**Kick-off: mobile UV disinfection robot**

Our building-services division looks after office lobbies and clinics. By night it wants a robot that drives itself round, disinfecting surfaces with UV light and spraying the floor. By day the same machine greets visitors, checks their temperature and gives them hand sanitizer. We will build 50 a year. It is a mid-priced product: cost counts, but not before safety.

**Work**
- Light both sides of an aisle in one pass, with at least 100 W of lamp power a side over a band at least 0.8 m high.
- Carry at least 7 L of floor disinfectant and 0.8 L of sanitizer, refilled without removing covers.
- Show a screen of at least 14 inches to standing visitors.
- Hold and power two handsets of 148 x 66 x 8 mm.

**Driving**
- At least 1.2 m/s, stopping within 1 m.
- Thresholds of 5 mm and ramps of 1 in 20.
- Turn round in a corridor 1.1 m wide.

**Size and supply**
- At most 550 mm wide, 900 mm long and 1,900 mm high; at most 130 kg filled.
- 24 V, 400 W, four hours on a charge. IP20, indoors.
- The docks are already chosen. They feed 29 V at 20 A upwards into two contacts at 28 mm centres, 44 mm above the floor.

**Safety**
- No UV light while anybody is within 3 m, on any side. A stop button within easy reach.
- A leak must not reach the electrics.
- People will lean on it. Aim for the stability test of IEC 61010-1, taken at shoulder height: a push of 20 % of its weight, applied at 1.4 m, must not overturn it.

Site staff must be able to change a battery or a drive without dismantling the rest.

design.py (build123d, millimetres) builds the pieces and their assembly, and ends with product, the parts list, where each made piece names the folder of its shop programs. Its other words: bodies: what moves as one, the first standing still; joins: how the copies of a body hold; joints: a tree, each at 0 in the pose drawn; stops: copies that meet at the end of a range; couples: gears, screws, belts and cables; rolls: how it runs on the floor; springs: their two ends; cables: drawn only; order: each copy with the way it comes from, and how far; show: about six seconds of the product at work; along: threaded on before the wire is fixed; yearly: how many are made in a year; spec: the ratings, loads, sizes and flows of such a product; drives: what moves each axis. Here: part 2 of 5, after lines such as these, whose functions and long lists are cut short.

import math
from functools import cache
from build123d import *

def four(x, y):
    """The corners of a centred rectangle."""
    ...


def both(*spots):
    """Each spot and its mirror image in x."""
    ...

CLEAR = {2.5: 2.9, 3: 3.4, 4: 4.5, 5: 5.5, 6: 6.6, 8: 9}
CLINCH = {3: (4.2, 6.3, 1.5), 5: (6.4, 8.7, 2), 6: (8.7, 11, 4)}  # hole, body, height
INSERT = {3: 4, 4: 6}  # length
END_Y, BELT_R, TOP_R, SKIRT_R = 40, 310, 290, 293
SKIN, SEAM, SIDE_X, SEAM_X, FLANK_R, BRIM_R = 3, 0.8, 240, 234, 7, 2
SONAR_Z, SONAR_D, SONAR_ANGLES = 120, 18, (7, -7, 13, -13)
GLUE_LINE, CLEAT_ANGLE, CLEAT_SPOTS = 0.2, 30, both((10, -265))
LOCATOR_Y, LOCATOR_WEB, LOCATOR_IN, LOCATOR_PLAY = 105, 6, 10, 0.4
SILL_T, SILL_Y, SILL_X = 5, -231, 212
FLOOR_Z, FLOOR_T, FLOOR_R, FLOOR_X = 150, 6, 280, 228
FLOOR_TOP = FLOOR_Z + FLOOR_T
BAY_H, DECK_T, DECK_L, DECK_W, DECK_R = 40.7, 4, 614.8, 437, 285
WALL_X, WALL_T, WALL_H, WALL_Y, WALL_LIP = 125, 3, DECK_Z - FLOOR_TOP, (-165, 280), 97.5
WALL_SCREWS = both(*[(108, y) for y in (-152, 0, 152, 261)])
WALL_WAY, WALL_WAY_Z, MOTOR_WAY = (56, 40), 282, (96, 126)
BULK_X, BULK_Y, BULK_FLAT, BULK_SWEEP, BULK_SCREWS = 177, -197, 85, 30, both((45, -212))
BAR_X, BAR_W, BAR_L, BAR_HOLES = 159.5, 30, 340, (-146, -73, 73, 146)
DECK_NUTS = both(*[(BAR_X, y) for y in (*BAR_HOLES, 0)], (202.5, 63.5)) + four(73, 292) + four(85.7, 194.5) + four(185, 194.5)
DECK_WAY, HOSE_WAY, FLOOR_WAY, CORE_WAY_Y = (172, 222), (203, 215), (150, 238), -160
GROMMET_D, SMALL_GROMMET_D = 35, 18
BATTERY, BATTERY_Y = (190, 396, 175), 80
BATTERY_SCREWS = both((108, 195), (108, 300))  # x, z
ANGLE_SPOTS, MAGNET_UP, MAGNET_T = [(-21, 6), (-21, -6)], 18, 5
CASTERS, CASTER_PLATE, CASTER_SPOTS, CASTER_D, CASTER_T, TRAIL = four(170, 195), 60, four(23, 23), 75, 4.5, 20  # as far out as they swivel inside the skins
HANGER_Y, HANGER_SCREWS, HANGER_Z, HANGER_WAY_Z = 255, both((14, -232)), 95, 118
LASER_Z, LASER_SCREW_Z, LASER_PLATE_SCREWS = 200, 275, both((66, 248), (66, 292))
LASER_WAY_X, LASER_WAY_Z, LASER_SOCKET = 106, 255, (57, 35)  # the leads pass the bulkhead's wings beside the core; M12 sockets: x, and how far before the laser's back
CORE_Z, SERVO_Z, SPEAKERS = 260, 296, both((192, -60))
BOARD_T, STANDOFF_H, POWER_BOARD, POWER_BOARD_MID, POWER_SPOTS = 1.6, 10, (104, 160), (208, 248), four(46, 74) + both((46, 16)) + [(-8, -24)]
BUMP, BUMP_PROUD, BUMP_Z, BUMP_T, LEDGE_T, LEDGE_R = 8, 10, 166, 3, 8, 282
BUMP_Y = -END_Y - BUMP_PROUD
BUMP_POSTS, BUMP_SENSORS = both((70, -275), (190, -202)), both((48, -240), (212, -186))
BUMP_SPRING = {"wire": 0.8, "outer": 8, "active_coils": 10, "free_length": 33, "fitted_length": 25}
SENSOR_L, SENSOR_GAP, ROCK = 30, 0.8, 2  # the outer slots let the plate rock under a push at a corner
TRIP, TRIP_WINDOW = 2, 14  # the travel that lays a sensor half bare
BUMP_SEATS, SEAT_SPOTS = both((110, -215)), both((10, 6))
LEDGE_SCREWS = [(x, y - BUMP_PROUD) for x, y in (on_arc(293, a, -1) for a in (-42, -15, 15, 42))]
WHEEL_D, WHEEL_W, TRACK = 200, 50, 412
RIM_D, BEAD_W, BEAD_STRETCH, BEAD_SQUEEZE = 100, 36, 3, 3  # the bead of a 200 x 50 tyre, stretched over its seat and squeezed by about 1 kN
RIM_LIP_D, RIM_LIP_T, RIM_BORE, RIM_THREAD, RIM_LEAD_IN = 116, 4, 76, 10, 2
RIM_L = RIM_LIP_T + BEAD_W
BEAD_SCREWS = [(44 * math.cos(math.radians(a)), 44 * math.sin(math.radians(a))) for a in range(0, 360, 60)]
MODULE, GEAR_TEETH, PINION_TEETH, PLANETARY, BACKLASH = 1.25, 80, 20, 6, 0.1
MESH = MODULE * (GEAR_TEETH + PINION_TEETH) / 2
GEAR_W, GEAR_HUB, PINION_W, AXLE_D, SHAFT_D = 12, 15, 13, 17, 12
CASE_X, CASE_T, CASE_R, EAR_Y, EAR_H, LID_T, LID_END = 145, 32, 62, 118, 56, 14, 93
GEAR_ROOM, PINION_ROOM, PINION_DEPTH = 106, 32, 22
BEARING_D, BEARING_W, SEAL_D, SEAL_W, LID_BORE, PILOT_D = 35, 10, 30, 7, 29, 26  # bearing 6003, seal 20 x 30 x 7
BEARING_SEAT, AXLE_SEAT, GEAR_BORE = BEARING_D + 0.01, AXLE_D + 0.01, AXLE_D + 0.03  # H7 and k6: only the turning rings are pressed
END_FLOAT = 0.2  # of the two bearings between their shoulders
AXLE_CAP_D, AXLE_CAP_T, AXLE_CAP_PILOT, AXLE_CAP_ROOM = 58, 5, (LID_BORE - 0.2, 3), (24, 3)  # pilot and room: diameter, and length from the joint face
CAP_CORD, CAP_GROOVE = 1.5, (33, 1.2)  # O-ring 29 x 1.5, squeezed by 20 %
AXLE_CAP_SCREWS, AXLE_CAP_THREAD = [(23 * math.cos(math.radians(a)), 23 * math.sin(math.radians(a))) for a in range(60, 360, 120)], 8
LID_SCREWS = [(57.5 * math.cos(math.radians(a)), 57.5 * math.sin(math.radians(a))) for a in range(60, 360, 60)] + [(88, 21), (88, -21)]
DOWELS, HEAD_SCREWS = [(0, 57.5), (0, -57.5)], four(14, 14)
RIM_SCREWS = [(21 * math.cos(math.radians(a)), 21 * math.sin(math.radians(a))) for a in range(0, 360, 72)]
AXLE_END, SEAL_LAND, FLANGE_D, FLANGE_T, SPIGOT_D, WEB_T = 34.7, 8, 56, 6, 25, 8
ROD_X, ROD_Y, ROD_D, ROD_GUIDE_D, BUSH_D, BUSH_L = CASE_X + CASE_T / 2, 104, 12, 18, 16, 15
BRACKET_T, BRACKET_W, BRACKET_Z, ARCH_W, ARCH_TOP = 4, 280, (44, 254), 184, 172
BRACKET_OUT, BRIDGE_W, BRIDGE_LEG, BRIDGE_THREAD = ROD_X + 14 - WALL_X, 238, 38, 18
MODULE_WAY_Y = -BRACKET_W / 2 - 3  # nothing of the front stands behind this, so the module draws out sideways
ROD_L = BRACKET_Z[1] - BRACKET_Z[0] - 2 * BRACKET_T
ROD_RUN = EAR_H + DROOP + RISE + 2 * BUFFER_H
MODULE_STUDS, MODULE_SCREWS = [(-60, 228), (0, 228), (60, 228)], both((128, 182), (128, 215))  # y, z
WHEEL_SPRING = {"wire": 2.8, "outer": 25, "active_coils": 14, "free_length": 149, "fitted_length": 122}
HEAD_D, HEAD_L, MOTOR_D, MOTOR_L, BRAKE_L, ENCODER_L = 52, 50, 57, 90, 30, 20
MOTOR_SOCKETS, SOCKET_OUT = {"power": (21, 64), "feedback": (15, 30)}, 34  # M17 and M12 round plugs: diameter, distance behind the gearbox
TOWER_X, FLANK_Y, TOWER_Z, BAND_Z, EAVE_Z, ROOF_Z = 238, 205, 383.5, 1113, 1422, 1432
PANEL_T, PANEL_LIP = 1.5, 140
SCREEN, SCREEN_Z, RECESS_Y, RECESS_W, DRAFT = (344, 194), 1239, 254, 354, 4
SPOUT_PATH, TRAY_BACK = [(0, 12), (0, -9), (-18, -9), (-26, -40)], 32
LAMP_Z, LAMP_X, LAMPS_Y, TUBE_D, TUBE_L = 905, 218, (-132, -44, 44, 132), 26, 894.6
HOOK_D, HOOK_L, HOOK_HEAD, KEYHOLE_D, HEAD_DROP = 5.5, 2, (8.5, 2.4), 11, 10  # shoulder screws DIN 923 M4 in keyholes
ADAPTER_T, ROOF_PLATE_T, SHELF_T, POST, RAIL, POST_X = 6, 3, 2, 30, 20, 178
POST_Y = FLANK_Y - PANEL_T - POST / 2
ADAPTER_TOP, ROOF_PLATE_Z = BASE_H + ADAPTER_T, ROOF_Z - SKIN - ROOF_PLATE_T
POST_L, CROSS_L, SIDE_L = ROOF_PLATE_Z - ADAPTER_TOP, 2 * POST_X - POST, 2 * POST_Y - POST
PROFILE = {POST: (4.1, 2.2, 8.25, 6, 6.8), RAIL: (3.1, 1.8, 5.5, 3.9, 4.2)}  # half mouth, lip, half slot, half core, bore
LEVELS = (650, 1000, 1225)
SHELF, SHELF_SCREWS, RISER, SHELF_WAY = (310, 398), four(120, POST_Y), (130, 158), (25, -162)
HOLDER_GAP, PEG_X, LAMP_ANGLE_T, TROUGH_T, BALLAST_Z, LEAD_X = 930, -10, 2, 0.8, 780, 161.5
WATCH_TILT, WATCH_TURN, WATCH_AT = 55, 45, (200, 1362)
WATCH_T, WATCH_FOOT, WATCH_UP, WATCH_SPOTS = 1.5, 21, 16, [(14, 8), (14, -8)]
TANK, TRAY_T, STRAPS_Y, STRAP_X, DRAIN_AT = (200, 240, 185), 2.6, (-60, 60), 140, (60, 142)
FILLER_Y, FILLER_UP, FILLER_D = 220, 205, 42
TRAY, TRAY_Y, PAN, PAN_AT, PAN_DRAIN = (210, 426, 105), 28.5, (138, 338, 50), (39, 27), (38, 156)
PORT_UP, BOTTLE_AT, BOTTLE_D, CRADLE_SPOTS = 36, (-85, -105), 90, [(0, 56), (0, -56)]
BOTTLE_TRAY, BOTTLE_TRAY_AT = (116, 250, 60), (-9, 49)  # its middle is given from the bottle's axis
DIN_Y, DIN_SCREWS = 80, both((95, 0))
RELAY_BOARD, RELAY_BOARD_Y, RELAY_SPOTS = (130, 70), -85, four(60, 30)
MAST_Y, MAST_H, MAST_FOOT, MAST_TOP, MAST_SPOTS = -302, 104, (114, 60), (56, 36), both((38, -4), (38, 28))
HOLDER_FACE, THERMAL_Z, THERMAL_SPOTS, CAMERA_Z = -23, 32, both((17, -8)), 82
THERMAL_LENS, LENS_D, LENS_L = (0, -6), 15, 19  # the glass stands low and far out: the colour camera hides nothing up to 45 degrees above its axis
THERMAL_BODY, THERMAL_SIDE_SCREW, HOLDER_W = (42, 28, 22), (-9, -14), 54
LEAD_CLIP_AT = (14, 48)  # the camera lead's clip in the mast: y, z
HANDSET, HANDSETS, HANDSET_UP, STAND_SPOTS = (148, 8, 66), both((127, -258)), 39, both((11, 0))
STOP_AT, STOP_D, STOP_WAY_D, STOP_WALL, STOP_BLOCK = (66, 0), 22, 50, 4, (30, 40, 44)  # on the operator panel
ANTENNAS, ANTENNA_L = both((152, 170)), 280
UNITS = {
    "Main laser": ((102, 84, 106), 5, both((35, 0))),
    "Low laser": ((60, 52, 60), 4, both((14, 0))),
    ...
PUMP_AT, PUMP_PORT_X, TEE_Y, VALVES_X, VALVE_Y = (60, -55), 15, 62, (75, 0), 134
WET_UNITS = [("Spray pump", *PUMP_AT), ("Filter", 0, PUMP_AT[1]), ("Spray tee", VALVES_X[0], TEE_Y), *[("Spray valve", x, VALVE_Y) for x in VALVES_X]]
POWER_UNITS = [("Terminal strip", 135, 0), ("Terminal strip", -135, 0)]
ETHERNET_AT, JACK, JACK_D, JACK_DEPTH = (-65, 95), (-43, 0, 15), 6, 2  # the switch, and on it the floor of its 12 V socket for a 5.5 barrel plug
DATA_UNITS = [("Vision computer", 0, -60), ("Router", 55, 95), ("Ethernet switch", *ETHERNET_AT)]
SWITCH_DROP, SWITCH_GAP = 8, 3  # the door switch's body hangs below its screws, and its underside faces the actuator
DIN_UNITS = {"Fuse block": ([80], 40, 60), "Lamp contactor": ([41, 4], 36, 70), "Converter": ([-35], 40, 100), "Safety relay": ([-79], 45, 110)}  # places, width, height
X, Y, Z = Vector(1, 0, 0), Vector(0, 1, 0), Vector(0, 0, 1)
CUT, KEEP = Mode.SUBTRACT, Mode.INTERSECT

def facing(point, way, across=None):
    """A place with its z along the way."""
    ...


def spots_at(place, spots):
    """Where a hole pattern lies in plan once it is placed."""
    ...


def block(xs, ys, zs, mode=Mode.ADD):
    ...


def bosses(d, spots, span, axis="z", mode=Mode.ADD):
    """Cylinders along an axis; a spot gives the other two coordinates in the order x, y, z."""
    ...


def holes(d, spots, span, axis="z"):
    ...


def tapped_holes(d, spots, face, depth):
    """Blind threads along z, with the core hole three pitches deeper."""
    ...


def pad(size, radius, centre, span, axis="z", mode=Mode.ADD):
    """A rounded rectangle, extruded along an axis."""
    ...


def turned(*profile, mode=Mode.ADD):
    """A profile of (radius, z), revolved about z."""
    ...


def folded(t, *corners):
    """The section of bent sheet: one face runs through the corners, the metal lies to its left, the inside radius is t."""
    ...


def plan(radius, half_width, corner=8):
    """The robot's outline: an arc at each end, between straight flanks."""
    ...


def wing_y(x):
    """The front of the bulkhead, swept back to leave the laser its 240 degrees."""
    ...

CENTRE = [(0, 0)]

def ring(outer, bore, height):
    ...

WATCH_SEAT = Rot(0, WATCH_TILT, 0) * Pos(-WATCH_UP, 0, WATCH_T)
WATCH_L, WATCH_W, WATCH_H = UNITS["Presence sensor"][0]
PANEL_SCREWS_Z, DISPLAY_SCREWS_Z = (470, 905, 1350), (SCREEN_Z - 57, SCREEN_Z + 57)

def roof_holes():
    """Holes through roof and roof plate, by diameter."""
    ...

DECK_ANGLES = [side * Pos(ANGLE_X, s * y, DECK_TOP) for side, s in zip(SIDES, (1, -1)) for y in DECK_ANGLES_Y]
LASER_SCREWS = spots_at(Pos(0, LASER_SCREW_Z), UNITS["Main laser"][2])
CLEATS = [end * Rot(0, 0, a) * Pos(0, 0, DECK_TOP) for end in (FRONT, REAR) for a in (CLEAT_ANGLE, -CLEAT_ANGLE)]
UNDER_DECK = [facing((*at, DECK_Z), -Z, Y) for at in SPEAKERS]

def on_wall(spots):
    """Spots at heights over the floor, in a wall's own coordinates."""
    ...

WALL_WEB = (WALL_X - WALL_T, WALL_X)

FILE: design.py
@cache
def chassis_wall():
    tail = WALL_Y[1] - 3 * WALL_T
    with BuildPart() as wall:
        extrude(Plane.XZ.offset(-tail) * folded(WALL_T, (WALL_LIP, 0), (WALL_X, 0), (WALL_X, WALL_H), (WALL_LIP, WALL_H)), tail - WALL_Y[0])
        extrude(Plane.XY.offset(26) * folded(WALL_T, (WALL_X, tail), (WALL_X, WALL_Y[1]), (WALL_LIP, WALL_Y[1])), WALL_H - 52)
        holes(CLINCH[5][0], WALL_SCREWS[::2], (0, WALL_H))
        holes(CLINCH[5][0], on_wall(BATTERY_SCREWS[::2]), (tail, WALL_Y[1]), "y")
        for y in (MOTOR_WAY[1], -MOTOR_WAY[1]):
            pad((30, 34), 5, (MOTOR_WAY[0], y), (0, WALL_T), mode=CUT)
            pad(WALL_WAY, 8, (y, WALL_WAY_Z - FLOOR_TOP), WALL_WEB, "x", CUT)
        holes(6, on_wall(MODULE_STUDS), WALL_WEB, "x")
        holes(CLINCH[6][0], on_wall(MODULE_SCREWS), WALL_WEB, "x")
        holes(CLEAR[4], on_wall(spots_at(Pos(0, SERVO_Z), UNITS["Servo drive"][2])), WALL_WEB, "x")
    return wall.part


def make_right_wall():
    with BuildPart() as wall:
        add(chassis_wall())
        holes(CLINCH[3][0], on_wall(spots_at(Pos(*POWER_BOARD_MID), POWER_SPOTS)), WALL_WEB, "x")
    return wall.part


def make_left_wall():
    with BuildPart() as wall:
        mirror(chassis_wall(), Plane.YZ)
    return wall.part


LASER_WAYS = [facing((x, wing_y(x), z), -Y.rotate(Axis.Z, math.copysign(BULK_SWEEP, x))) for x, z in both((LASER_WAY_X, LASER_WAY_Z))]


def make_bulkhead():
    """The black back wall of the laser slot; it carries the laser and the core."""
    back, lip = BULK_Y + WALL_T, BULK_Y - 25
    with BuildPart() as bulkhead:
        extrude(Plane.XY.offset(8) * folded(WALL_T, *[(x, wing_y(x)) for x in (-BULK_X, -BULK_FLAT, BULK_FLAT, BULK_X)]), WALL_H - 16)
        extrude(Plane.YZ * folded(WALL_T, (lip, 0), (back, 0), (back, WALL_H), (lip, WALL_H)), 56, both=True)
        holes(CLINCH[5][0], BULK_SCREWS, (0, WALL_H))
        holes(CLEAR[5], on_wall(spots_at(Pos(0, CORE_Z), UNITS["Core"][2])), (BULK_Y, back), "y")
        holes(CLINCH[5][0], on_wall(LASER_PLATE_SCREWS), (BULK_Y, back), "y")
        holes(12, on_wall(LASER_SCREWS), (BULK_Y, back), "y")  # for the heads of the laser's screws
        with Locations([Pos(0, 0, -FLOOR_TOP) * way for way in LASER_WAYS]):
            Cylinder(SMALL_GROMMET_D / 2, 4 * WALL_T, mode=CUT)
    return bulkhead.part


def make_laser_plate():
    """Screwed on from the front, so that the laser comes off with the core in place."""
    through = (0, WALL_T)
    with BuildPart() as plate:
        pad((152, 62), 4, (0, 270), through)
        holes(CLEAR[5], LASER_SCREWS + LASER_PLATE_SCREWS, through)
    return plate.part


def make_deck():
    through = (0, DECK_T)
    with BuildPart() as deck:
        extrude(plan(DECK_R, DECK_W / 2), DECK_T, dir=Z)
        Box(DECK_W, DECK_L, 20, mode=KEEP)
        holes(CLINCH[6][0], DECK_NUTS, through)
        holes(CLEAR[5], WALL_SCREWS + BULK_SCREWS, through)
        holes(4, [s for at in DECK_ANGLES for s in spots_at(at, ANGLE_SPOTS)], through)
        holes(12.2, [s for at in CLEATS for s in spots_at(at, CLEAT_SPOTS)], through)
        holes(CLEAR[4], [s for at in UNDER_DECK for s in spots_at(at, UNITS["Speaker"][2])], through)
        for at in four(DECK_W / 2, LOCATOR_Y):
            pad((2 * LOCATOR_IN, LOCATOR_WEB + LOCATOR_PLAY), 2, at, through, mode=CUT)
        holes(GROMMET_D, both(DECK_WAY), through)
        holes(SMALL_GROMMET_D, both(HOSE_WAY), through)
        pad((90, 30), 8, (0, CORE_WAY_Y), through, mode=CUT)
    return deck.part


BAR_WALL = 4


@cache
def make_load_bar():
    with BuildPart() as bar:
        Box(BAR_W, BAR_L, BAY_H)
        Box(BAR_W - 2 * BAR_WALL, BAR_L, BAY_H - 2 * BAR_WALL, mode=CUT)
        holes(CLEAR[6], [(0, y) for y in BAR_HOLES], (-BAY_H, BAY_H))
    return bar.part


def make_battery_door():
    with BuildPart() as door:
        pad((244, 150), 8, (0, 248), (0, 2), "y")
        pad((100, 40), 8, (0, 285), (0, 2), "y", CUT)
        holes(CLEAR[5], BATTERY_SCREWS, (0, 2), "y")
    return door.part


def make_battery_pad():
    with BuildPart() as foam:
        pad((170, 50), 5, (0, 0), (0, 3))
    return foam.part


@cache
def make_steel_angle():
    """Takes a skin magnet, or stops the battery; its upright face lies at x = 0."""
    with BuildPart() as angle:
        extrude(Plane.XZ * folded(2, (-30, 0), (0, 0), (0, 30)), 12, both=True)
        holes(CLEAR[4], ANGLE_SPOTS, (0, 2))
    return angle.part


@cache
def make_hanger():
    """Under the floor plate: the low laser's in front, the charge contacts' behind."""
    with BuildPart() as hanger:
        extrude(Plane.YZ * folded(3, (33, 0), (0, 0), (0, -66)), 24, both=True)
        holes(CLEAR[4], [(x, y + HANGER_Y) for x, y in HANGER_SCREWS], (-3, 0))
        holes(CLEAR[4], spots_at(Pos(0, HANGER_Z - FLOOR_Z), UNITS["Low laser"][2]), (0, 3), "y")
        holes(14, [(0, HANGER_WAY_Z - FLOOR_Z)], (0, 3), "y")
    return hanger.part


def bare_board(size, spots):
    with BuildPart() as board:
        with BuildSketch():
            Rectangle(*size)
        extrude(amount=BOARD_T)
        holes(3.2, spots, (0, BOARD_T))
    return board.part


def make_power_board():
    return bare_board(POWER_BOARD, POWER_SPOTS)


def make_relay_board():
    return bare_board(RELAY_BOARD, RELAY_SPOTS)


# ======== Bumper

MOVING_SEATS = [Pos(x, y - BUMP_SPRING["fitted_length"], BUMP_Z) * Rot(180, 0, 0) for x, y in BUMP_SEATS]
SLIDE_D, SLIDE_NECK, SLIDE_H, SLIDE_PLAY, CAP_T = 16, 8, BUMP_Z - FLOOR_TOP, 0.4, 6


def make_bumper_plate():
    """The black floor of the laser slot; it slides back with the bumper."""
    through = (0, BUMP_T)
    with BuildPart() as plate:
        with BuildSketch():
            with Locations((0, BUMP_Y)):
                Circle(BELT_R - 7)
            Polygon((-230, -400), (230, -400), *[(x, wing_y(x) - BUMP - 1) for x in (230, BULK_FLAT, -BULK_FLAT, -230)], align=None, mode=KEEP)
            with Locations([(x, y - BUMP / 2) for x, y in BUMP_POSTS[:2]]):
                SlotOverall(SLIDE_NECK + BUMP, SLIDE_NECK + SLIDE_PLAY, rotation=90, mode=CUT)
            with Locations([(x, y - BUMP / 2) for x, y in BUMP_POSTS[2:]]):
                RectangleRounded(SLIDE_NECK + 2 * ROCK, SLIDE_NECK + BUMP, 3, mode=CUT)
            with Locations([(x, y - TRIP - TRIP_WINDOW / 2) for x, y in BUMP_SENSORS]):  # a push uncovers the sensors
                RectangleRounded(TRIP_WINDOW, TRIP_WINDOW, 2, mode=CUT)
        extrude(amount=BUMP_T)
        block((-SIDE_X, SIDE_X), (MODULE_WAY_Y, 0), through, CUT)
        holes(CLEAR[3], LEDGE_SCREWS, through)
        holes(3, [s for at in MOVING_SEATS for s in spots_at(at, SEAT_SPOTS)], through)
    return plate.part


def make_bumper_ledge():
    edge, axis, through = SEAM_X - SEAM, [(0, BUMP_Y)], (0, LEDGE_T)
    with BuildPart() as ledge:
        bosses(2 * (BELT_R - SKIN), axis, through)
        holes(2 * LEDGE_R, axis, through)
        block((-edge, edge), (-400, SILL_Y - BUMP - 1), through, KEEP)
        holes(4, LEDGE_SCREWS, (0, 5))
    return ledge.part


@cache
def make_slide_post():
    top = SLIDE_H + BUMP_T + SLIDE_PLAY
    with BuildPart() as post:
        bosses(SLIDE_D, CENTRE, (0, SLIDE_H))
        bosses(SLIDE_NECK, CENTRE, (0, top))
        chamfer(post.edges().sort_by(Axis.Z)[-1], 0.3)
        holes(CLEAR[4], CENTRE, (0, top))
    return post.part


def make_slide_cap():
    return ring(SLIDE_D, CLEAR[4], CAP_T)


@cache
def make_spring_seat():
    with BuildPart() as seat:
        pad((30, 12), 3, (0, 6), (0, 3))
        block((-5, 5), (0, 12), (0, SLIDE_H - 0.8))
        bosses(5.6, [(0, SLIDE_H / 2)], (-5, 0), "y")
        chamfer(seat.edges().sort_by(Axis.Y)[0], 0.8)
        holes(CLEAR[3], SEAT_SPOTS, (0, 3))
    return seat.part


def coil(spring):
    return ring(spring["outer"], spring["outer"] - 2 * spring["wire"], spring["fitted_length"])


def make_bumper_spring():
    return coil(BUMP_SPRING)


# ======== Drive module; round pieces have their z along the axle, pointing outward

def make_wheel_spring():
    return coil(WHEEL_SPRING)


ROD_SPOTS = [(ROD_X - WALL_X, y) for y in (ROD_Y, -ROD_Y)]


@cache
def make_module_bracket():
    low, high = BRACKET_Z
    with BuildPart() as bracket:
        extrude(Plane.XZ * folded(BRACKET_T, (0, high - 2 * BRACKET_T), (0, low), (BRACKET_OUT, low)), BRACKET_W / 2, both=True)
        pad((ARCH_W, 2 * ARCH_TOP), 20, (0, 0), (0, BRACKET_OUT), "x", CUT)
        for end in (1, -1):  # the casters swivel past the feet, and the module draws out between them
            pad((BRACKET_W - BRIDGE_W, 2 * CASTER_D), 10, (end * BRACKET_W / 2, 0), (0, BRACKET_OUT), "x", CUT)
        holes(CLEAR[6], MODULE_STUDS + MODULE_SCREWS, (0, BRACKET_T), "x")
        holes(CLEAR[6], ROD_SPOTS, BRACKET_Z)
    return bracket.part


@cache
def make_spring_bridge():
    """With the wheel hanging, the free springs stand 9 over the rods: its two screws are in by then, and draw it down. The studs' nuts clamp its slotted leg."""
    high = BRACKET_Z[1]
    with BuildPart() as bridge:
        extrude(Plane.XZ * folded(BRACKET_T, (BRACKET_OUT, high), (BRACKET_T, high), (BRACKET_T, high - BRIDGE_LEG)), BRIDGE_W / 2, both=True)
        with BuildSketch(Plane.YZ):
            with Locations(MODULE_STUDS):
                SlotCenterToCenter(2, CLEAR[6], rotation=90)
        extrude(amount=2 * BRACKET_T, mode=CUT)
        holes(CLEAR[6], ROD_SPOTS, BRACKET_Z)
    return bridge.part


def case_plan(start, end):
    """The round gear housing with a bar through it from start to end."""
    with BuildSketch() as outline:
        Circle(CASE_R)
        with Locations(((start + end) / 2, 0)):
            RectangleRounded(end - start, EAR_H, 2)
        fillet([v for v in outline.vertices() if abs(math.hypot(v.X, v.Y) - CASE_R) < 0.01 and abs(v.Y) > 1], 10)
    return outline.sketch


def lead_in(d, spots, z, way=-1):
    """A chamfer at the mouth of a bore that runs that way along z."""
    with Locations([facing((x, y, z), Z * way) for x, y in spots]):
        Cone(d / 2 + 0.4, d / 2, 0.4, align=(Align.CENTER, Align.CENTER, Align.MIN), mode=CUT)


CASE_THREAD, DOWEL_DEPTH = 13, 8


@cache
def make_gear_case():
    with BuildPart() as case:
        extrude(case_plan(-EAR_Y, EAR_Y), CASE_T)
        holes(GEAR_ROOM, CENTRE, (0, GEAR_HUB))
        holes(PINION_ROOM, [(MESH, 0)], (0, PINION_DEPTH))
        holes(BEARING_SEAT, CENTRE, (0, GEAR_HUB + BEARING_W))
        holes(SEAL_D, CENTRE, (0, CASE_T))
        lead_in(BEARING_SEAT, CENTRE, GEAR_HUB, 1)
        lead_in(SEAL_D, CENTRE, CASE_T)
        tapped_holes(4, LID_SCREWS, 0, CASE_THREAD)
        holes(4, DOWELS, (0, DOWEL_DEPTH))
        holes(3.8, DOWELS, (0, DOWEL_DEPTH + 1))
        holes(BUSH_D, both((ROD_Y, CASE_T / 2)), (-EAR_H, EAR_H), "y")
    return case.part


@cache
def make_gear_lid():
    """z = 0 takes the motor and the axle cap; the top meets the gear case, on flange sealant."""
    head = spots_at(Pos(MESH, 0), HEAD_SCREWS)
    with BuildPart() as lid:
        extrude(case_plan(0, LID_END), LID_T)
        holes(BEARING_SEAT, CENTRE, (LID_T - BEARING_W - END_FLOAT, LID_T))
        lead_in(BEARING_SEAT, CENTRE, LID_T)
        holes(LID_BORE, CENTRE, (0, LID_T))
        holes(CAP_GROOVE[0], CENTRE, (0, CAP_GROOVE[1]))
        tapped_holes(4, AXLE_CAP_SCREWS, 0, AXLE_CAP_THREAD)
        holes(PILOT_D, [(MESH, 0)], (0, LID_T))
        lead_in(PILOT_D, [(MESH, 0)], 0, 1)
        holes(CLEAR[4], LID_SCREWS + head, (0, LID_T))
        holes(8, head, (LID_T - 5, LID_T))
        holes(4.05, DOWELS, (0, LID_T))
    return lid.part


def axle_cap_profile():
    """From the pilot's lead-in to the back."""
    pilot, length = AXLE_CAP_PILOT[0] / 2, AXLE_CAP_PILOT[1]
    return [(pilot - 0.5, length), (pilot, length - 0.5), (pilot, 0), (AXLE_CAP_D / 2, 0), (AXLE_CAP_D / 2, -AXLE_CAP_T)]


@cache
def make_axle_cap():
    """Shuts the gearbox over the axle's inner end."""
    with BuildPart() as cap:
        turned((0, AXLE_CAP_PILOT[1]), *axle_cap_profile(), (0, -AXLE_CAP_T))
        holes(AXLE_CAP_ROOM[0], CENTRE, (-AXLE_CAP_ROOM[1], AXLE_CAP_PILOT[1]))
        holes(CLEAR[4], AXLE_CAP_SCREWS, (-AXLE_CAP_T, 0))
    return cap.part


AXLE_PROFILE = [(AXLE_SEAT / 2 - 0.6, -AXLE_END), (AXLE_SEAT / 2, 0.6 - AXLE_END), (AXLE_SEAT / 2, 0), (9.5, 0), (10, 1), (10, SEAL_LAND), (FLANGE_D / 2, SEAL_LAND)]
SPIGOT_PROFILE = [(FLANGE_D / 2, SEAL_LAND + FLANGE_T), (SPIGOT_D / 2 - 0.02, SEAL_LAND + FLANGE_T), (SPIGOT_D / 2 - 0.02, 20), (SPIGOT_D / 2 - 1, 21)]
AXLE_KEY, PINION_KEY = (5, 14, 3), (4, 10, 2.5)  # DIN 6885: width, length, depth in the shaft
AXLE_KEY_Z, END_THREAD = -BEARING_W - GEAR_HUB / 2, 12


def key_slot(key, d, z, mode=CUT):
    """A round-ended key, or its seat, on the +x side of a shaft."""
    with BuildSketch(Plane.YZ.offset(d / 2 - key[2])) as outline:
        with Locations((0, z)):
            SlotOverall(key[1], key[0], rotation=90)
    extrude(outline.sketch, key[0], mode=mode)


@cache
def make_axle():
    with BuildPart() as axle:
        turned((0, -AXLE_END), *AXLE_PROFILE, *SPIGOT_PROFILE, (0, SPIGOT_PROFILE[-1][1]))
        key_slot(AXLE_KEY, AXLE_D, AXLE_KEY_Z)
        tapped_holes(5, CENTRE, -AXLE_END, END_THREAD - 2)
        holes(6, RIM_SCREWS, (SEAL_LAND, SEAL_LAND + FLANGE_T))
    return axle.part


def teeth(count):
    """An involute spur gear of 20 degrees, with a tooth on +x."""
    def involute(r):
        angle = math.acos(min(base / r, 1))
        return math.tan(angle) - angle

    def point(r, tooth, side):
        angle = 2 * math.pi * tooth / count + side * (half + involute(pitch) - involute(r))
        return r * math.cos(angle), r * math.sin(angle)

    pitch = MODULE * count / 2
    base, root, tip = pitch * math.cos(math.radians(20)), pitch - 1.25 * MODULE, pitch + MODULE
    half, foot = (math.pi * MODULE / 2 - BACKLASH) / (2 * pitch), max(base, root)
    with BuildSketch() as outline:
        with BuildLine():
            for k in range(count):
                for side in (-1, 1):
                    ThreePointArc(point(foot, k, side), point(pitch, k, side), point(tip, k, side))
                    if foot > root:
                        Line(point(root, k, side), point(foot, k, side))
                Line(point(tip, k, -1), point(tip, k, 1))
                Line(point(root, k, 1), point(root, k + 1, -1))
        make_face()
    return outline.sketch


def keyway_top(key, d):
    return d / 2 - key[2] + key[0] + 0.3


@cache
def make_wheel_gear():
    with BuildPart() as gear:
        extrude(Pos(0, 0, (GEAR_HUB - GEAR_W) / 2) * teeth(GEAR_TEETH), GEAR_W, dir=Z)
        bosses(GEAR_HUB_D, CENTRE, (0, GEAR_HUB))
        holes(GEAR_BORE, CENTRE, (0, GEAR_HUB))
        block((0, keyway_top(AXLE_KEY, AXLE_D)), (-AXLE_KEY[0] / 2, AXLE_KEY[0] / 2), (0, GEAR_HUB), CUT)
    return gear.part


GEAR_HUB_D = 24


@cache
def make_pinion():
    with BuildPart() as pinion:
        extrude(teeth(PINION_TEETH), PINION_W, dir=Z)
        holes(SHAFT_D, CENTRE, (0, PINION_W))
        block((0, keyway_top(PINION_KEY, SHAFT_D)), (-PINION_KEY[0] / 2, PINION_KEY[0] / 2), (0, PINION_W), CUT)
    return pinion.part


def make_end_washer():
    return ring(21, CLEAR[5], 3)


@cache
def make_rim():
    r, lip, bore, seat = RIM_D / 2, RIM_LIP_D / 2, RIM_BORE / 2, SPIGOT_D / 2
    with BuildPart() as rim:
        turned((seat + 0.6, 0), (lip, 0), (lip, RIM_LIP_T), (r, RIM_LIP_T), (r, RIM_L - RIM_LEAD_IN), (r - RIM_LEAD_IN, RIM_L), (bore, RIM_L), (bore, WEB_T), (seat, WEB_T), (seat, 0.6))
        holes(CLEAR[6], RIM_SCREWS, (0, WEB_T))
        tapped_holes(4, BEAD_SCREWS, RIM_L, -RIM_THREAD)
    return rim.part


@cache
def make_rim_flange():
    """Screwed to the rim, it squeezes the tyre's beads against the rim's own flange."""
    with BuildPart() as flange:
        add(ring(RIM_LIP_D, RIM_BORE, RIM_LIP_T))
        holes(CLEAR[4], BEAD_SCREWS, (0, RIM_LIP_T))
    return flange.part


ROD_PLAY = 0.06
ROD_PROFILE = [(ROD_D / 2 - 0.6, 0), ((ROD_D - ROD_PLAY) / 2, 0.6), ((ROD_D - ROD_PLAY) / 2, ROD_RUN), (ROD_GUIDE_D / 2, ROD_RUN)]


@cache
def make_guide_rod():
    """The gear case runs on the thin end; the thick end guides the spring, and its shoulder is the upper stop."""
    with BuildPart() as rod:
        turned((0, 0), *ROD_PROFILE, (ROD_GUIDE_D / 2, ROD_L), (0, ROD_L))
        tapped_holes(6, CENTRE, 0, END_THREAD)
        tapped_holes(6, CENTRE, ROD_L, -BRIDGE_THREAD)
    return rod.part


# ======== Tower frame, lamp banks and wet parts

def slotted(size):
    """The corners of a square profile with a T-slot in each face."""
    mouth, lip, slot, core, _ = PROFILE[size]
    h, web = size / 2, size * 0.06
    half = [(h - 1, h), (mouth, h), (mouth, h - lip), (slot, h - lip), (slot, slot + web), (core - web, core)]
    face = half + [(-x, y) for x, y in half[::-1]]
    return face + [(-y, x) for x, y in face] + [(-x, -y) for x, y in face] + [(y, -x) for x, y in face]


PROFILE_THREAD = 20


def profile_bar(size, length, thread):
    with BuildSketch() as section:
        Polygon(*slotted(size), align=None)
        Circle(PROFILE[size][4] / 2, mode=CUT)
    extrude(section.sketch, length)
    holes(thread, CENTRE, (0, PROFILE_THREAD))
    holes(thread, CENTRE, (length - PROFILE_THREAD, length))


CROSS_Z, SIDE_Z = [z - RAIL / 2 for z in LEVELS], [z - 1.5 * RAIL for z in LEVELS]


@cache
def make_post():
    with BuildPart() as post:
        profile_bar(POST, POST_L, 8)
        for axis, heights in (("x", CROSS_Z), ("y", SIDE_Z)):
            spots = [(0, z - ADAPTER_TOP) for z in heights]
            holes(CLEAR[5], spots, (-POST, POST), axis)
            holes(9, spots, (10, POST), axis)
            holes(9, spots, (-POST, -10), axis)
    return post.part


@cache
def make_cross_rail():
    with BuildPart() as rail:
        profile_bar(RAIL, CROSS_L, 5)
    return rail.part


@cache
def make_side_rail():
    with BuildPart() as rail:
        profile_bar(RAIL, SIDE_L, 5)
    return rail.part


def make_adapter_plate():
    """Of steel: the posts stand on its overhanging corners, and it keeps the tower's weight low."""
    through = (0, ADAPTER_T)
    with BuildPart() as plate:
        pad((2 * TOWER_X - 5, 2 * FLANK_Y - 4), 4, (0, 0), through)
        holes(CLEAR[6], both(*[(BAR_X, y) for y in BAR_HOLES]), through)
        holes(CLEAR[8], four(POST_X, POST_Y), through)
        holes(5, both(*[(STRAP_X, y) for y in STRAPS_Y]), through)
        holes(GROMMET_D, both(RISER), through)
        holes(15.6, both(DRAIN_AT), through)  # the nuts of drain and leak probe locate the tray
    return plate.part


def make_roof_plate():
    through = (0, ROOF_PLATE_T)
    with BuildPart() as plate:
        extrude(plan(TOP_R - 7, TOWER_X - 7), ROOF_PLATE_T, dir=Z)
        pad((240, 280), 20, (0, -10), through, mode=CUT)
        for d, spots in roof_holes().items():
            holes(d, spots, through)
        holes(CLEAR[8], four(POST_X, POST_Y), through)
    return plate.part


def unit_spots(units):
    return [s for name, x, y in units for s in spots_at(Pos(x, y), UNITS[name][2])]


def shelf(units):
    through = (0, SHELF_T)
    pad(SHELF, 5, (0, 0), through)
    holes(CLEAR[4], SHELF_SCREWS + unit_spots(units), through)
    holes(GROMMET_D, both(RISER), through)
    pad((110, 24), 8, SHELF_WAY, through, mode=CUT)


def make_pump_shelf():
    with BuildPart() as plate:
        shelf(WET_UNITS)
        holes(CLEAR[4], spots_at(Pos(*BOTTLE_AT), CRADLE_SPOTS), (0, SHELF_T))
        holes(GROMMET_D, [PAN_DRAIN], (0, SHELF_T))
    return plate.part


def make_power_shelf():
    with BuildPart() as plate:
        shelf(POWER_UNITS)
        holes(CLEAR[4], spots_at(Pos(0, DIN_Y), DIN_SCREWS), (0, SHELF_T))
        holes(CLINCH[3][0], spots_at(Pos(0, RELAY_BOARD_Y), RELAY_SPOTS), (0, SHELF_T))
    return plate.part


def make_computer_shelf():
    with BuildPart() as plate:
        shelf(DATA_UNITS)
    return plate.part


TROUGH_X = POST_X + RAIL / 2


@cache
def make_sensor_bracket():
    tip = Vector(-WATCH_UP - WATCH_L / 2, 0).rotate(Axis.Z, -WATCH_TILT)
    with BuildPart() as bracket:
        extrude(Plane.XZ * folded(WATCH_T, tip, (0, 0), (WATCH_FOOT, 0)), WATCH_W / 2, both=True)
        holes(CLINCH[3][0], WATCH_SPOTS, (0, WATCH_T))
        with Locations(WATCH_SEAT), Locations(UNITS["Presence sensor"][2]):
            Cylinder(CLEAR[3] / 2, 4 * WATCH_T, mode=CUT)
    return bracket.part


@cache
def make_reflector():
    """A bright trough behind four tubes, with their ballasts on its back."""
    depth = TOWER_X - PANEL_T - 1.5 - TROUGH_X
    with BuildPart() as trough:
        extrude(folded(TROUGH_T, (depth, 185), (0, 156), (0, -156), (depth, -185)), HOLDER_GAP / 2 - 0.5, both=True)
        holes(CLEAR[4], both(*[(88, z - LAMP_Z) for z in SIDE_Z]), (0, TROUGH_T), "x")
        holes(CLEAR[3], [s for y in LAMPS_Y for s in spots_at(Pos(y, BALLAST_Z - LAMP_Z), UNITS["Ballast"][2])], (0, TROUGH_T), "x")
    return trough.part


LAMP_ANGLE_X, LAMP_SCREW_DROP = POST_X + POST / 2, 21


@cache
def make_lamp_bracket():
    out = LAMP_X - LAMP_ANGLE_X
    with BuildPart() as bracket:
        extrude(Plane.XZ * folded(LAMP_ANGLE_T, (42.5, 0), (0, 0), (0, -30)), POST_Y + 12, both=True)
        holes(CLEAR[4], [(out, y) for y in LAMPS_Y], (-LAMP_ANGLE_T, 0))
        holes(6.3, [(out + PEG_X, y) for y in LAMPS_Y], (-LAMP_ANGLE_T, 0))
        holes(CLEAR[5], both((POST_Y, -LAMP_SCREW_DROP)), (0, LAMP_ANGLE_T), "x")
    return bracket.part


DISPLAY_Y = SKIN + UNITS["Display"][0][2] - RECESS_Y


def make_display_bracket():
    rise = DISPLAY_Y + FLANK_Y + 2
    with BuildPart() as bracket:
        extrude(folded(2, (192, 0), (145, 0), (145, rise), (-145, rise), (-145, 0), (-192, 0)), 67, both=True)
        holes(CLEAR[4], UNITS["Display"][2], (rise - 2, rise), "y")
        pad((70, 40), 8, (0, 15), (rise - 2, rise), "y", CUT)
        holes(CLEAR[5], both(*[(POST_X, z - SCREEN_Z) for z in DISPLAY_SCREWS_Z]), (-2, 0), "y")
    return bracket.part


DRAIN_D = 8.2
PAN_HOLES = {CLEAR[4]: unit_spots(WET_UNITS), GROMMET_D: [PAN_DRAIN]}


@cache
def basin(size, centre, inset=0):
    """A formed tray as a solid, run on above its trim line."""
    width, length, height = size
    with BuildPart() as solid:
        with BuildSketch(Plane.XY.offset(inset)):
            with Locations(centre):
                RectangleRounded(width - 2 * inset, length - 2 * inset, 20 - inset)
        extrude(amount=height + 12 - inset, taper=-DRAFT)
        fillet(solid.faces().sort_by(Axis.Z)[0].edges(), 7 - inset)
    return solid.part


def basin_shell(size, centre):
    add(basin(size, centre))
    block((-300, 300), (-300, 300), (0, size[2]), KEEP)
    add(basin(size, centre, TRAY_T), mode=CUT)


def make_leak_tray():
    """Under the tank, its filler and the pump pan's drain."""
    with BuildPart() as tray:
        basin_shell(TRAY, (0, TRAY_Y))
        holes(DRAIN_D, both(DRAIN_AT), (0, TRAY_T))
    return tray.part


def make_pump_pan():
    """Every pressurised joint in the tower lies below its rim; it drains into the leak tray, beside the probe."""
    with BuildPart() as pan:
        basin_shell(PAN, PAN_AT)
        for d, spots in PAN_HOLES.items():
            holes(d, spots, (0, TRAY_T))
    return pan.part

@cache
def make_tank_strap():
    top, shoulder, leg = TRAY_T + TANK[2] - 2, TANK[0] / 2 + 1, STRAP_X - 8.5
    with BuildPart() as strap:
        extrude(Plane.XZ * folded(1.5, (-STRAP_X - 9, 0), (-leg, 0), (-shoulder, top), (shoulder, top), (leg, 0), (STRAP_X + 9, 0)), 12, both=True)
        holes(CLEAR[5], both((STRAP_X, 0)), (0, 1.5))
    return strap.part


def make_bottle_cradle():
    """A ring for the bottle in a tray for its whole litre; the inserts' holes are closed above, so that the tray is tight."""
    width, length, high = BOTTLE_TRAY
    with BuildPart() as cradle:
        pad((width, length), 10, BOTTLE_TRAY_AT, (0, high))
        pad((width - 5, length - 5), 7.5, BOTTLE_TRAY_AT, (3, high), mode=CUT)
        bosses(BOTTLE_D + 6, CENTRE, (0, 70))
        pad((16, BOTTLE_D + 38), 7, (0, 0), (0, 9))
        holes(BOTTLE_D + 1, CENTRE, (3, 70))
        block((-50, -40), (-5, 5), (3, 15), CUT)  # lets a leak out of the ring
        holes(5, CRADLE_SPOTS, (0, 7))
    return cradle.part


# ======== Bought parts

HEADS = {"Cap": {4: (7, 4), 5: (8.5, 5), 6: (10, 6)}, "Button": {2.5: (4.7, 1.4), 3: (5.7, 1.65), 4: (7.6, 2.2), 5: (9.5, 2.75), 6: (10.5, 3.3), 6.35: (11, 3.4), 8: (14, 4.4)}}
NUTS = {3: (5.5, 2.4), 4: (7, 3.2), 6: (10, 5.2), 8: (13, 4), 10: (16, 5)}  # across flats, height


def hexagon(flats, span):
    with BuildSketch(Plane.XY.offset(span[0])) as outline:
        RegularPolygon(flats / 2, 6, major_radius=False)
    return outline.sketch, span[1] - span[0]


@cache
def screw(kind, d, length):
    across, high = HEADS[kind][d]
    r = across / 2
    head = [(r, 0.9 * high), (0.9 * r, high)] if kind == "Cap" else [(r, 0.15 * high), (0.8 * r, 0.6 * high), (0.45 * r, high)]
    with BuildPart() as piece:
        turned((0, -length), (0.38 * d, -length), (d / 2, 0.12 * d - length), (d / 2, 0), (r, 0), *head, (0, high))
        extrude(*hexagon(0.6 * d, (0.45 * high, high)), mode=CUT)
    return piece.part


@cache
def nut(d, height=None):
    with BuildPart() as piece:
        extrude(*hexagon(NUTS[d][0], (0, height or NUTS[d][1])))
        holes(d, CENTRE, (0, NUTS[d][1]))
    return piece.part


@cache
def lock_nut(d):
    flats, high = NUTS[d]
    with BuildPart() as piece:
        add(nut(d))
        turned((d / 2, high), (0.47 * flats, high), (0.4 * flats, high + 1.8), (d / 2, high + 1.8))
    return piece.part


@cache
def clinch_nut(d):
    shank, body, high = CLINCH[d]
    with BuildPart() as piece:
        turned((d / 2, -0.9), (shank / 2, -0.9), (shank / 2, 0), (body / 2, 0), (body / 2, high), (d / 2, high))
    return piece.part


@cache
def insert(d):
    with BuildPart() as piece:
        bosses(d + 1, CENTRE, (-INSERT[d], 0))
        holes(d, CENTRE, (-INSERT[d], 0))
    return piece.part


@cache
def slot_nut(size, d):
    """z = 0 is the profile's face; the slot runs along x."""
    mouth, lip, slot, _, _ = PROFILE[size]
    half = [(mouth - 0.2, -0.5), (mouth - 0.2, -lip), (slot - 0.6, -lip), (slot - 0.6, -lip - 1.5), (slot - 2.4, -lip - 3.2)]
    with BuildPart() as piece:
        with BuildSketch(Plane.YZ):
            Polygon(*half, *[(-y, z) for y, z in half[::-1]], align=None)
        extrude(amount=6, both=True)
        holes(d, CENTRE, (-8, 0))
    return piece.part


@cache
def make_shoulder_screw():
    top = HOOK_L + HOOK_HEAD[1]
    with BuildPart() as piece:
        bosses(4, CENTRE, (-INSERT[4], 0))
        bosses(HOOK_D, CENTRE, (0, HOOK_L))
        bosses(HOOK_HEAD[0], CENTRE, (HOOK_L, top))
        block((-0.5, 0.5), (-5, 5), (top - 1.2, top), CUT)
    return piece.part


def make_tilt_bolt():
    with BuildPart() as piece:
        extrude(*hexagon(8, (0, 3.5)))
        bosses(5, CENTRE, (-30, 0))
    return piece.part


def make_tilt_knob():
    with BuildPart() as piece:
        turned((2.5, 0), (5, 0), (5, 6.5), (10, 6.5), (10, 11.5), (2.5, 11.5))
    return piece.part


@cache
def make_set_screw():
    with BuildPart() as piece:
        bosses(4, CENTRE, (-8, 0))
        extrude(*hexagon(2, (-2, 0)), mode=CUT)
    return piece.part


@cache
def key(size, d):
    with BuildPart() as piece:
        key_slot(size, d, 0, Mode.ADD)
    return piece.part


@cache
def make_cap_seal():
    with BuildPart() as seal:
        Torus((LID_BORE + CAP_CORD) / 2, CAP_CORD / 2)
    return seal.part


@cache
def make_tyre():
    bead = (BEAD_W + BEAD_SQUEEZE) / 2
    wall = [(WHEEL_D / 2, WHEEL_W / 2), (RIM_LIP_D / 2 + 12, WHEEL_W / 2), (RIM_LIP_D / 2 + 1, bead), ((RIM_D - BEAD_STRETCH) / 2, bead)]
    with BuildPart() as tyre:
        turned(*wall, *[(r, -z) for r, z in wall[::-1]])
        rounds = tyre.edges().filter_by(GeomType.CIRCLE).group_by(SortBy.RADIUS)
        fillet(rounds[-1] + rounds[-2], 12)
    return tyre.part


MOTOR_END = -HEAD_L - MOTOR_L


@cache
def make_planetary_case():
    with BuildPart() as case:
        bosses(HEAD_D, CENTRE, (-HEAD_L, 0))
        bosses(PILOT_D - 0.04, CENTRE, (0, 3))
        holes(16.1, CENTRE, (-20, 3))
        holes(40, CENTRE, (-HEAD_L + 4, -20))
        holes(8.1, CENTRE, (-HEAD_L, -20))
        holes(4, HEAD_SCREWS, (-10, 0))
    return case.part


@cache
def make_planetary_output():
    seat, end = LID_T + 1, LID_T + 1 + PINION_W - 0.3
    with BuildPart() as shaft:
        turned((0, -36), (19.5, -36), (19.5, -20.1), (8, -20.1), (8, seat), (SHAFT_D / 2, seat), (SHAFT_D / 2, end), (0, end))
        key_slot(PINION_KEY, SHAFT_D, seat + PINION_W / 2)
        holes(5, CENTRE, (end - END_THREAD, end))
    return shaft.part


@cache
def make_motor_stator():
    with BuildPart() as stator:
        bosses(MOTOR_D, CENTRE, (MOTOR_END, -HEAD_L))
        for d, behind in MOTOR_SOCKETS.values():
            bosses(d, [(0, -HEAD_L - behind)], (20, SOCKET_OUT), "x")
        holes(30, CENTRE, (MOTOR_END + 10, -HEAD_L - 10))
        holes(8.1, CENTRE, (MOTOR_END, -HEAD_L))
    return stator.part


@cache
def make_motor_rotor():
    with BuildPart() as rotor:
        bosses(8, CENTRE, (MOTOR_END - BRAKE_L - 12, -36.5))
        bosses(29, CENTRE, (MOTOR_END + 10.1, -HEAD_L - 10.1))
    return rotor.part


def make_motor_brake():
    return ring(MOTOR_D - 2, 8.1, BRAKE_L)


@cache
def make_motor_encoder():
    with BuildPart() as encoder:
        bosses(44, CENTRE, (0, ENCODER_L))
        holes(8.1, CENTRE, (6, ENCODER_L))
    return encoder.part


@cache
def make_caster_plate():
    with BuildPart() as plate:
        pad((CASTER_PLATE, CASTER_PLATE), 7, (0, 0), (FLOOR_Z - CASTER_T, FLOOR_Z))
        bosses(50, CENTRE, (FLOOR_Z - 14, FLOOR_Z - 4))
        holes(CLEAR[5], CASTER_SPOTS, (FLOOR_Z - CASTER_T, FLOOR_Z))
        holes(16.1, CENTRE, (FLOOR_Z - 14, FLOOR_Z - 3))
    return plate.part


@cache
def make_caster_fork():
    hub = CASTER_D / 2
    with BuildPart() as fork:
        with BuildSketch(Plane.YZ):
            Polygon((-20, 86), (-20, 76), (TRAIL - 8, hub - 9), (TRAIL + 9, hub - 9), (TRAIL + 4, 86), align=None)
        extrude(amount=16, both=True)
        block((-13, 13), (-40, 60), (0, 81), CUT)
        bosses(42, CENTRE, (86, FLOOR_Z - 14.1))  # spring barrel
        bosses(16, CENTRE, (86, FLOOR_Z - 4))
        holes(32, CENTRE, (90, FLOOR_Z - 20))
        bosses(8, [(TRAIL, hub)], (-18, 18), "x")
    return fork.part


@cache
def make_caster_wheel():
    with BuildPart() as wheel:
        bosses(CASTER_D, CENTRE, (-12.8, 12.8), "x")
        fillet(wheel.edges().filter_by(GeomType.CIRCLE), 6)
        holes(8.1, CENTRE, (-13, 13), "x")
    return wheel.part


def make_battery():
    w, length, h = BATTERY
    with BuildPart() as battery:
        pad((w, h), 6, (0, h / 2), (-length / 2, length / 2), "y")
        for x in (25, -25):
            pad((30, 22), 3, (x, 285 - FLOOR_TOP), (0, length / 2 + 10), "y")  # power and data sockets
        pad((110, 22), 8, (0, 90), (length / 2 - 22, length / 2), "y", CUT)  # grip
    return battery.part


UNIT_THREAD = 10


def casing(name, radius=3, centre=(0, 0)):
    """A bought unit's box, with its tapped holes in the face z = 0."""
    (w, d, h), thread, spots = UNITS[name]
    pad((w, d), radius, centre, (0, h))
    holes(thread, spots, (0, UNIT_THREAD))


def fins(width, span, top, count):
    with Locations((0, 0, top)), GridLocations(width / count, 0, count, 1):
        Box(width / count / 2, span, 8, mode=CUT)


def make_main_laser():
    """It hangs head down; the scan plane runs through the middle of its cone."""
    with BuildPart() as laser:
        casing("Main laser", 6)
        bosses(15, [(LASER_WAY_Z - LASER_SCREW_Z, LASER_SOCKET[1])], (-LASER_SOCKET[0], LASER_SOCKET[0]), "x")
        with Locations(facing((0, -42, 53), -Y)):
            Cone(47, 38, LASER_SCREW_Z - 42 - LASER_Z + 21, align=(Align.CENTER, Align.CENTER, Align.MIN))
    return laser.part


def make_low_laser():
    with BuildPart() as laser:
        casing("Low laser", 5, (0, 11))
        with Locations(facing((0, -15, 30), -Y)):
            Cone(27, 22, 33, align=(Align.CENTER, Align.CENTER, Align.MIN))
    return laser.part


def make_charge_contacts():
    with BuildPart() as contacts:
        casing("Charge contacts", 3, (0, -7))
        for x in (14, -14):
            block((x - 8, x + 8), (-51, -49), (2, 34))
    return contacts.part


def make_core():
    (w, h, d), thread, spots = UNITS["Core"]
    with BuildPart() as core:
        pad((w, h), 4, (0, 0), (4, d))
        bosses(14, spots, (0, 4))
        holes(thread, spots, (0, UNIT_THREAD))
        fins(140, 110, d, 14)
    return core.part


@cache
def make_servo_drive():
    with BuildPart() as drive:
        casing("Servo drive")
        block((-61, 61), (-24, 24), (8, 32))  # plugs
        fins(90, 60, 34, 9)
    return drive.part


@cache
def make_speaker():
    with BuildPart() as speaker:
        casing("Speaker", 6)
        turned((0, 19), (8, 19), (21, 25), (0, 25), mode=CUT)
    return speaker.part


@cache
def make_sonar():
    with BuildPart() as sonar:
        turned((0, -24), (SONAR_D / 2, -24), (SONAR_D / 2, 0), (11, 0), (11, 1.5), (7, 1.5), (7, 0.5), (0, 0.5))
    return sonar.part


@cache
def make_ballast():
    with BuildPart() as ballast:
        casing("Ballast")
        block((-16, 16), (-86, 86), (18, 30))  # push-in terminals
    return ballast.part


@cache
def make_uv_tube():
    """T8 with G13 caps, as it stands after the quarter turn."""
    with BuildPart() as tube:
        bosses(TUBE_D, CENTRE, (18 - TUBE_L / 2, TUBE_L / 2 - 18))
        bosses(TUBE_D - 1, CENTRE, (-TUBE_L / 2, TUBE_L / 2))
        bosses(2.4, [(0, 6.35), (0, -6.35)], (-TUBE_L / 2 - 7, TUBE_L / 2 + 7))
    return tube.part


@cache
def make_lamp_holder():
    """G13: the pins come in by the slot and turn in the ring groove."""
    top = (HOLDER_GAP - TUBE_L) / 2
    with BuildPart() as holder:
        bosses(30, CENTRE, (0, top))
        turned((5.1, top - 7.5), (7.6, top - 7.5), (7.6, top), (5.1, top), mode=CUT)
        block((-6.5, 15), (-1.4, 1.4), (top - 7.5, top), CUT)
        bosses(6, [(PEG_X, 0)], (-5, 0))
        holes(4, CENTRE, (0, 8))
    return holder.part


@cache
def make_tank():
    w, d, h = TANK
    with BuildPart() as tank:
        pad((w, d), 16, (0, 0), (0, h))
        fillet(tank.edges().filter_by(Plane.XY), 3)
        bent_pipe(FILLER_D, FILLER_D - 6, 26, (d / 2 - 10, h - 30), (FILLER_Y, h - 30), (FILLER_Y, FILLER_UP))  # its mouth stands upright between rails and door
        bosses(FILLER_D + 8, [(0, FILLER_Y)], (FILLER_UP - 10, FILLER_UP + 6))
        pad((w - 8, d - 8), 14, (0, 0), (8, h - 8), mode=CUT)
        for y in STRAPS_Y:
            block((-w, w), (y - 12.2, y + 12.2), (h - 2, h), CUT)
        bosses(12, [(60, -95), (0, -95)], (h, h + 8))  # dip tube, level switch
        holes(4, [(60, -95)], (h - 8, h + 8))
    return tank.part


def make_bottle():
    r = BOTTLE_D / 2
    with BuildPart() as bottle:
        turned((0, 0), (r - 4, 0), (r, 4), (r, 165), (18, 190), (18, 208), (6, 208), (6, 216), (3.5, 216), (3.5, 188), (r - 2, 163), (r - 2, 5), (0, 5))
    return bottle.part


def make_spray_pump():
    """Both ports are on the head: the inlet on -x, the outlet on +x."""
    ports = both((PUMP_PORT_X, PORT_UP))
    with BuildPart() as pump:
        pad((70, 110), 8, (0, 0), (0, 14))
        bosses(52, [(0, PORT_UP)], (-65, 20), "y")  # motor
        pad((62, 52), 10, (0, PORT_UP), (20, 60), "y")
        bosses(8, ports, (60, 68), "y")
        holes(4, ports, (52, 68), "y")
        holes(5, [(52, PORT_UP)], (-18, 18), "x")  # the chambers and their valves
        holes(4, UNITS["Spray pump"][2], (0, UNIT_THREAD))
    return pump.part


def make_spray_tee():
    with BuildPart() as tee:
        casing("Spray tee")
        for d, mode in ((8, Mode.ADD), (4, CUT)):
            bosses(d, [(0, PORT_UP)], (-20, 20), "y", mode)
            bosses(d, [(0, PORT_UP)], (-23, 0), "x", mode)
    return tee.part


def make_filter():
    with BuildPart() as strainer:
        casing("Filter", 16)
        bosses(8, [(0, PORT_UP)], (-28, 28), "y")
        holes(4, [(0, PORT_UP)], (-28, 28), "y")
    return strainer.part


@cache
def make_spray_valve():
    with BuildPart() as valve:
        casing("Spray valve")
        bosses(26, CENTRE, (50, 80))  # coil
        bosses(8, [(0, PORT_UP)], (-26, 26), "y")
        holes(4, [(0, PORT_UP)], (-26, 26), "y")  # drawn open
    return valve.part


def make_gel_pump():
    with BuildPart() as pump:
        casing("Gel pump", 14)
        bosses(28, CENTRE, (44, 70))  # motor
    return pump.part


@cache
def make_spray_nozzle():
    with BuildPart() as nozzle:
        extrude(*hexagon(14, (-6, 0)))
        turned((0, -12), (3, -12), (5, -6), (5, 13), (3, 13), (3, 22), (0, 22))
        holes(1.5, CENTRE, (-12, 22))
    return nozzle.part


def bent_pipe(d, bore, radius, *corners):
    """A pipe through corners (y, z), bent to a radius."""
    with BuildLine(Plane.YZ, mode=Mode.PRIVATE) as path:
        FilletPolyline(*corners, radius=radius)
    mouth = Plane(path.wire() @ 0, z_dir=path.wire() % 0)
    for size, mode in ((d, Mode.ADD), (bore, CUT)):
        with BuildSketch(mouth) as section:
            Circle(size / 2)
        sweep(section.sketch, path.wire(), mode=mode)


def make_spout():
    with BuildPart() as spout:
        bosses(14, CENTRE, (-2, 0))
        bent_pipe(8, 4, 6, *SPOUT_PATH)
    return spout.part


@cache
def barrel_fitting(bore, length):
    """A flanged plug for an 8 mm hole."""
    with BuildPart() as fitting:
        turned((bore / 2, -length), (4, -length), (4, 0), (7, 0), (7, 1.5), (bore / 2, 1.5))
    return fitting.part


@cache
def grommet(hole):
    r = hole / 2
    with BuildPart() as sleeve:
        turned((r - 1.5, -6), (r - 0.3, -6), (r + 0.2, -5), (r + 0.2, 0), (r + 1.5, 0), (r + 1.5, 1.5), (r - 1.5, 1.5))
    return sleeve.part


@cache
def make_terminal_strip():
    with BuildPart() as strip:
        casing("Terminal strip", 1)
        holes(6, [(0, 12 * k) for k in range(-10, 11)], (15, 20))
    return strip.part


def make_din_rail():
    with BuildPart() as rail:  # EN 60715, 35 x 7.5
        extrude(Plane.YZ * folded(1, (-17.5, 6.5), (-13.5, 6.5), (-13.5, 0), (13.5, 0), (13.5, 6.5), (17.5, 6.5)), 105, both=True)
        holes(CLEAR[4], DIN_SCREWS, (0, 1))
    return rail.part


@cache
def din_unit(name):
    _, w, h = DIN_UNITS[name]
    across = (-w / 2, w / 2)
    with BuildPart() as unit:
        block(across, (-40, 40), (4, h - 10))
        block(across, (-23, 23), (4, h))
        block(across, (-17.5, 17.5), (6.5, 7.5), CUT)
        block(across, (-15.5, 15.5), (0, 7.5), CUT)
    return unit.part


def make_vision_computer():
    with BuildPart() as computer:
        casing("Vision computer", 5)
        fins(150, 120, 44, 15)
    return computer.part


def make_router():
    with BuildPart() as router:
        casing("Router", 4)
        bosses(8, both((25, 15)), (40, 46), "y")  # antenna sockets
    return router.part


def make_ethernet_switch():
    with BuildPart() as switch:
        casing("Ethernet switch")
        with Locations((0, 0, 15)), GridLocations(16, 60, 5, 2):
            Box(12, 4, 10, mode=CUT)
        holes(JACK_D, [JACK[1:]], (JACK[0] - JACK_DEPTH, JACK[0]), "x")
    return switch.part


def make_display():
    with BuildPart() as display:
        casing("Display", 4)
    return display.part


def make_door_switch():
    with BuildPart() as switch:
        casing("Door switch", 2, (0, -SWITCH_DROP))
    return switch.part


def make_door_actuator():
    with BuildPart() as actuator:
        casing("Door actuator", 2)
    return actuator.part


def make_operator_panel():
    with BuildPart() as panel:
        casing("Operator panel", 10)
        pad((74, 56), 2, (-42, 0), (21, 22), mode=CUT)  # screen
        bosses(14, [(14, y) for y in (-28, 0, 28)], (22, 25))  # on, off, brake release
        bosses(16, [(36, -28)], (22, 27))  # key switch
        holes(STOP_D + 0.3, [STOP_AT], (0, 22))
        holes(STOP_WAY_D, [STOP_AT], (0, 22 - STOP_WALL))
    return panel.part


@cache
def make_stop_button():
    with BuildPart() as button:
        turned((0, -16), (11, -16), (11, 0), (15, 0), (15, 8), (9, 8), (9, 16), (20, 16), (20, 24), (14, 28), (0, 28))
    return button.part


@cache
def make_stop_contacts():
    """The collar that draws the button down on its panel, with both contact blocks."""
    w, d, h = STOP_BLOCK
    with BuildPart() as contacts:
        pad((w, d), 3, (0, 0), (-h, 0))
        holes(STOP_D, CENTRE, (-14, 0))
        block((-5, 5), (-d, d), (-h, -18), CUT)
    return contacts.part


@cache
def make_presence_sensor():
    with BuildPart() as sensor:
        casing("Presence sensor")
        fillet(sensor.faces().sort_by(Axis.Z)[-1].edges(), 1.5)
    return sensor.part


def make_range_sensor():
    with BuildPart() as sensor:
        casing("Range sensor", 6)
        holes(14, both((10, 28)), (-18, -16), "y")
    return sensor.part


@cache
def make_antenna():
    with BuildPart() as antenna:
        turned((0, -16), (3, -16), (3, 0), (7, 0), (7, 24), (5.5, 28), (5, 190), (3, 230), (3, ANTENNA_L - 2), (0, ANTENNA_L))
    return antenna.part


@cache
def make_handset():
    w, t, h = HANDSET
    with BuildPart() as handset:
        pad((w, h), 8, (0, h / 2), (0, t), "y")
        pad((w - 10, h - 6), 5, (0, h / 2), (0, 0.3), "y", CUT)  # screen
        pad((2.6, 8.4), 1.2, (t / 2, h / 2), (-w / 2, 7 - w / 2), "x", CUT)  # USB-C socket
    return handset.part


def make_lead_clip():
    reach = LEAD_CLIP_AT[0] + MAST_TOP[1] / 2 - 3
    with BuildPart() as clip:
        pad((10, 10), 2, (0, 0), (0, reach + 4))
        holes(4, CENTRE, (0, UNIT_THREAD))
        holes(4, [(0, reach)], (-5, 5), "y")
        block((-1.5, 1.5), (-5, 5), (reach, reach + 4), CUT)
    return clip.part


def make_thermal_camera():
    w, h, depth = THERMAL_BODY
    with BuildPart() as camera:
        pad((w, h), 2, (0, 0), (-depth, 0))
        bosses(LENS_D, [THERMAL_LENS], (0, LENS_L))
        holes(11, [THERMAL_LENS], (LENS_L - 0.5, LENS_L))
        holes(3, [THERMAL_SIDE_SCREW], (-w / 2, 8 - w / 2), "x")
        holes(3, THERMAL_SPOTS, (-8, 0))
    return camera.part


def camera_body(inlay):
    """The colour camera less the inlay round its lenses, which runs over the top edge, or that inlay alone."""
    with BuildPart(mode=Mode.PRIVATE) as body:
        pad((57, 83), 7, (0, 0), (0, 26))
        fillet(body.faces().sort_by(Axis.Z)[-1].edges(), 3)
        pad((19, 60), 9, (0, 28), (22, 27), mode=inlay)
    return body.part


def make_colour_camera():
    with BuildPart() as camera:
        add(camera_body(CUT))
        pad((40, 6), 2, (8, 10), (-29, -27), "x", CUT)  # vent
        holes(6.35, CENTRE, (0, 8))  # 1/4-20
    return camera.part


def make_lens_plate():
    with BuildPart() as plate:
        add(camera_body(KEEP))
        holes(11, [(0, 8)], (22, 27))
        holes(7, [(0, 22), (0, 33)], (22, 27))
    return plate.part
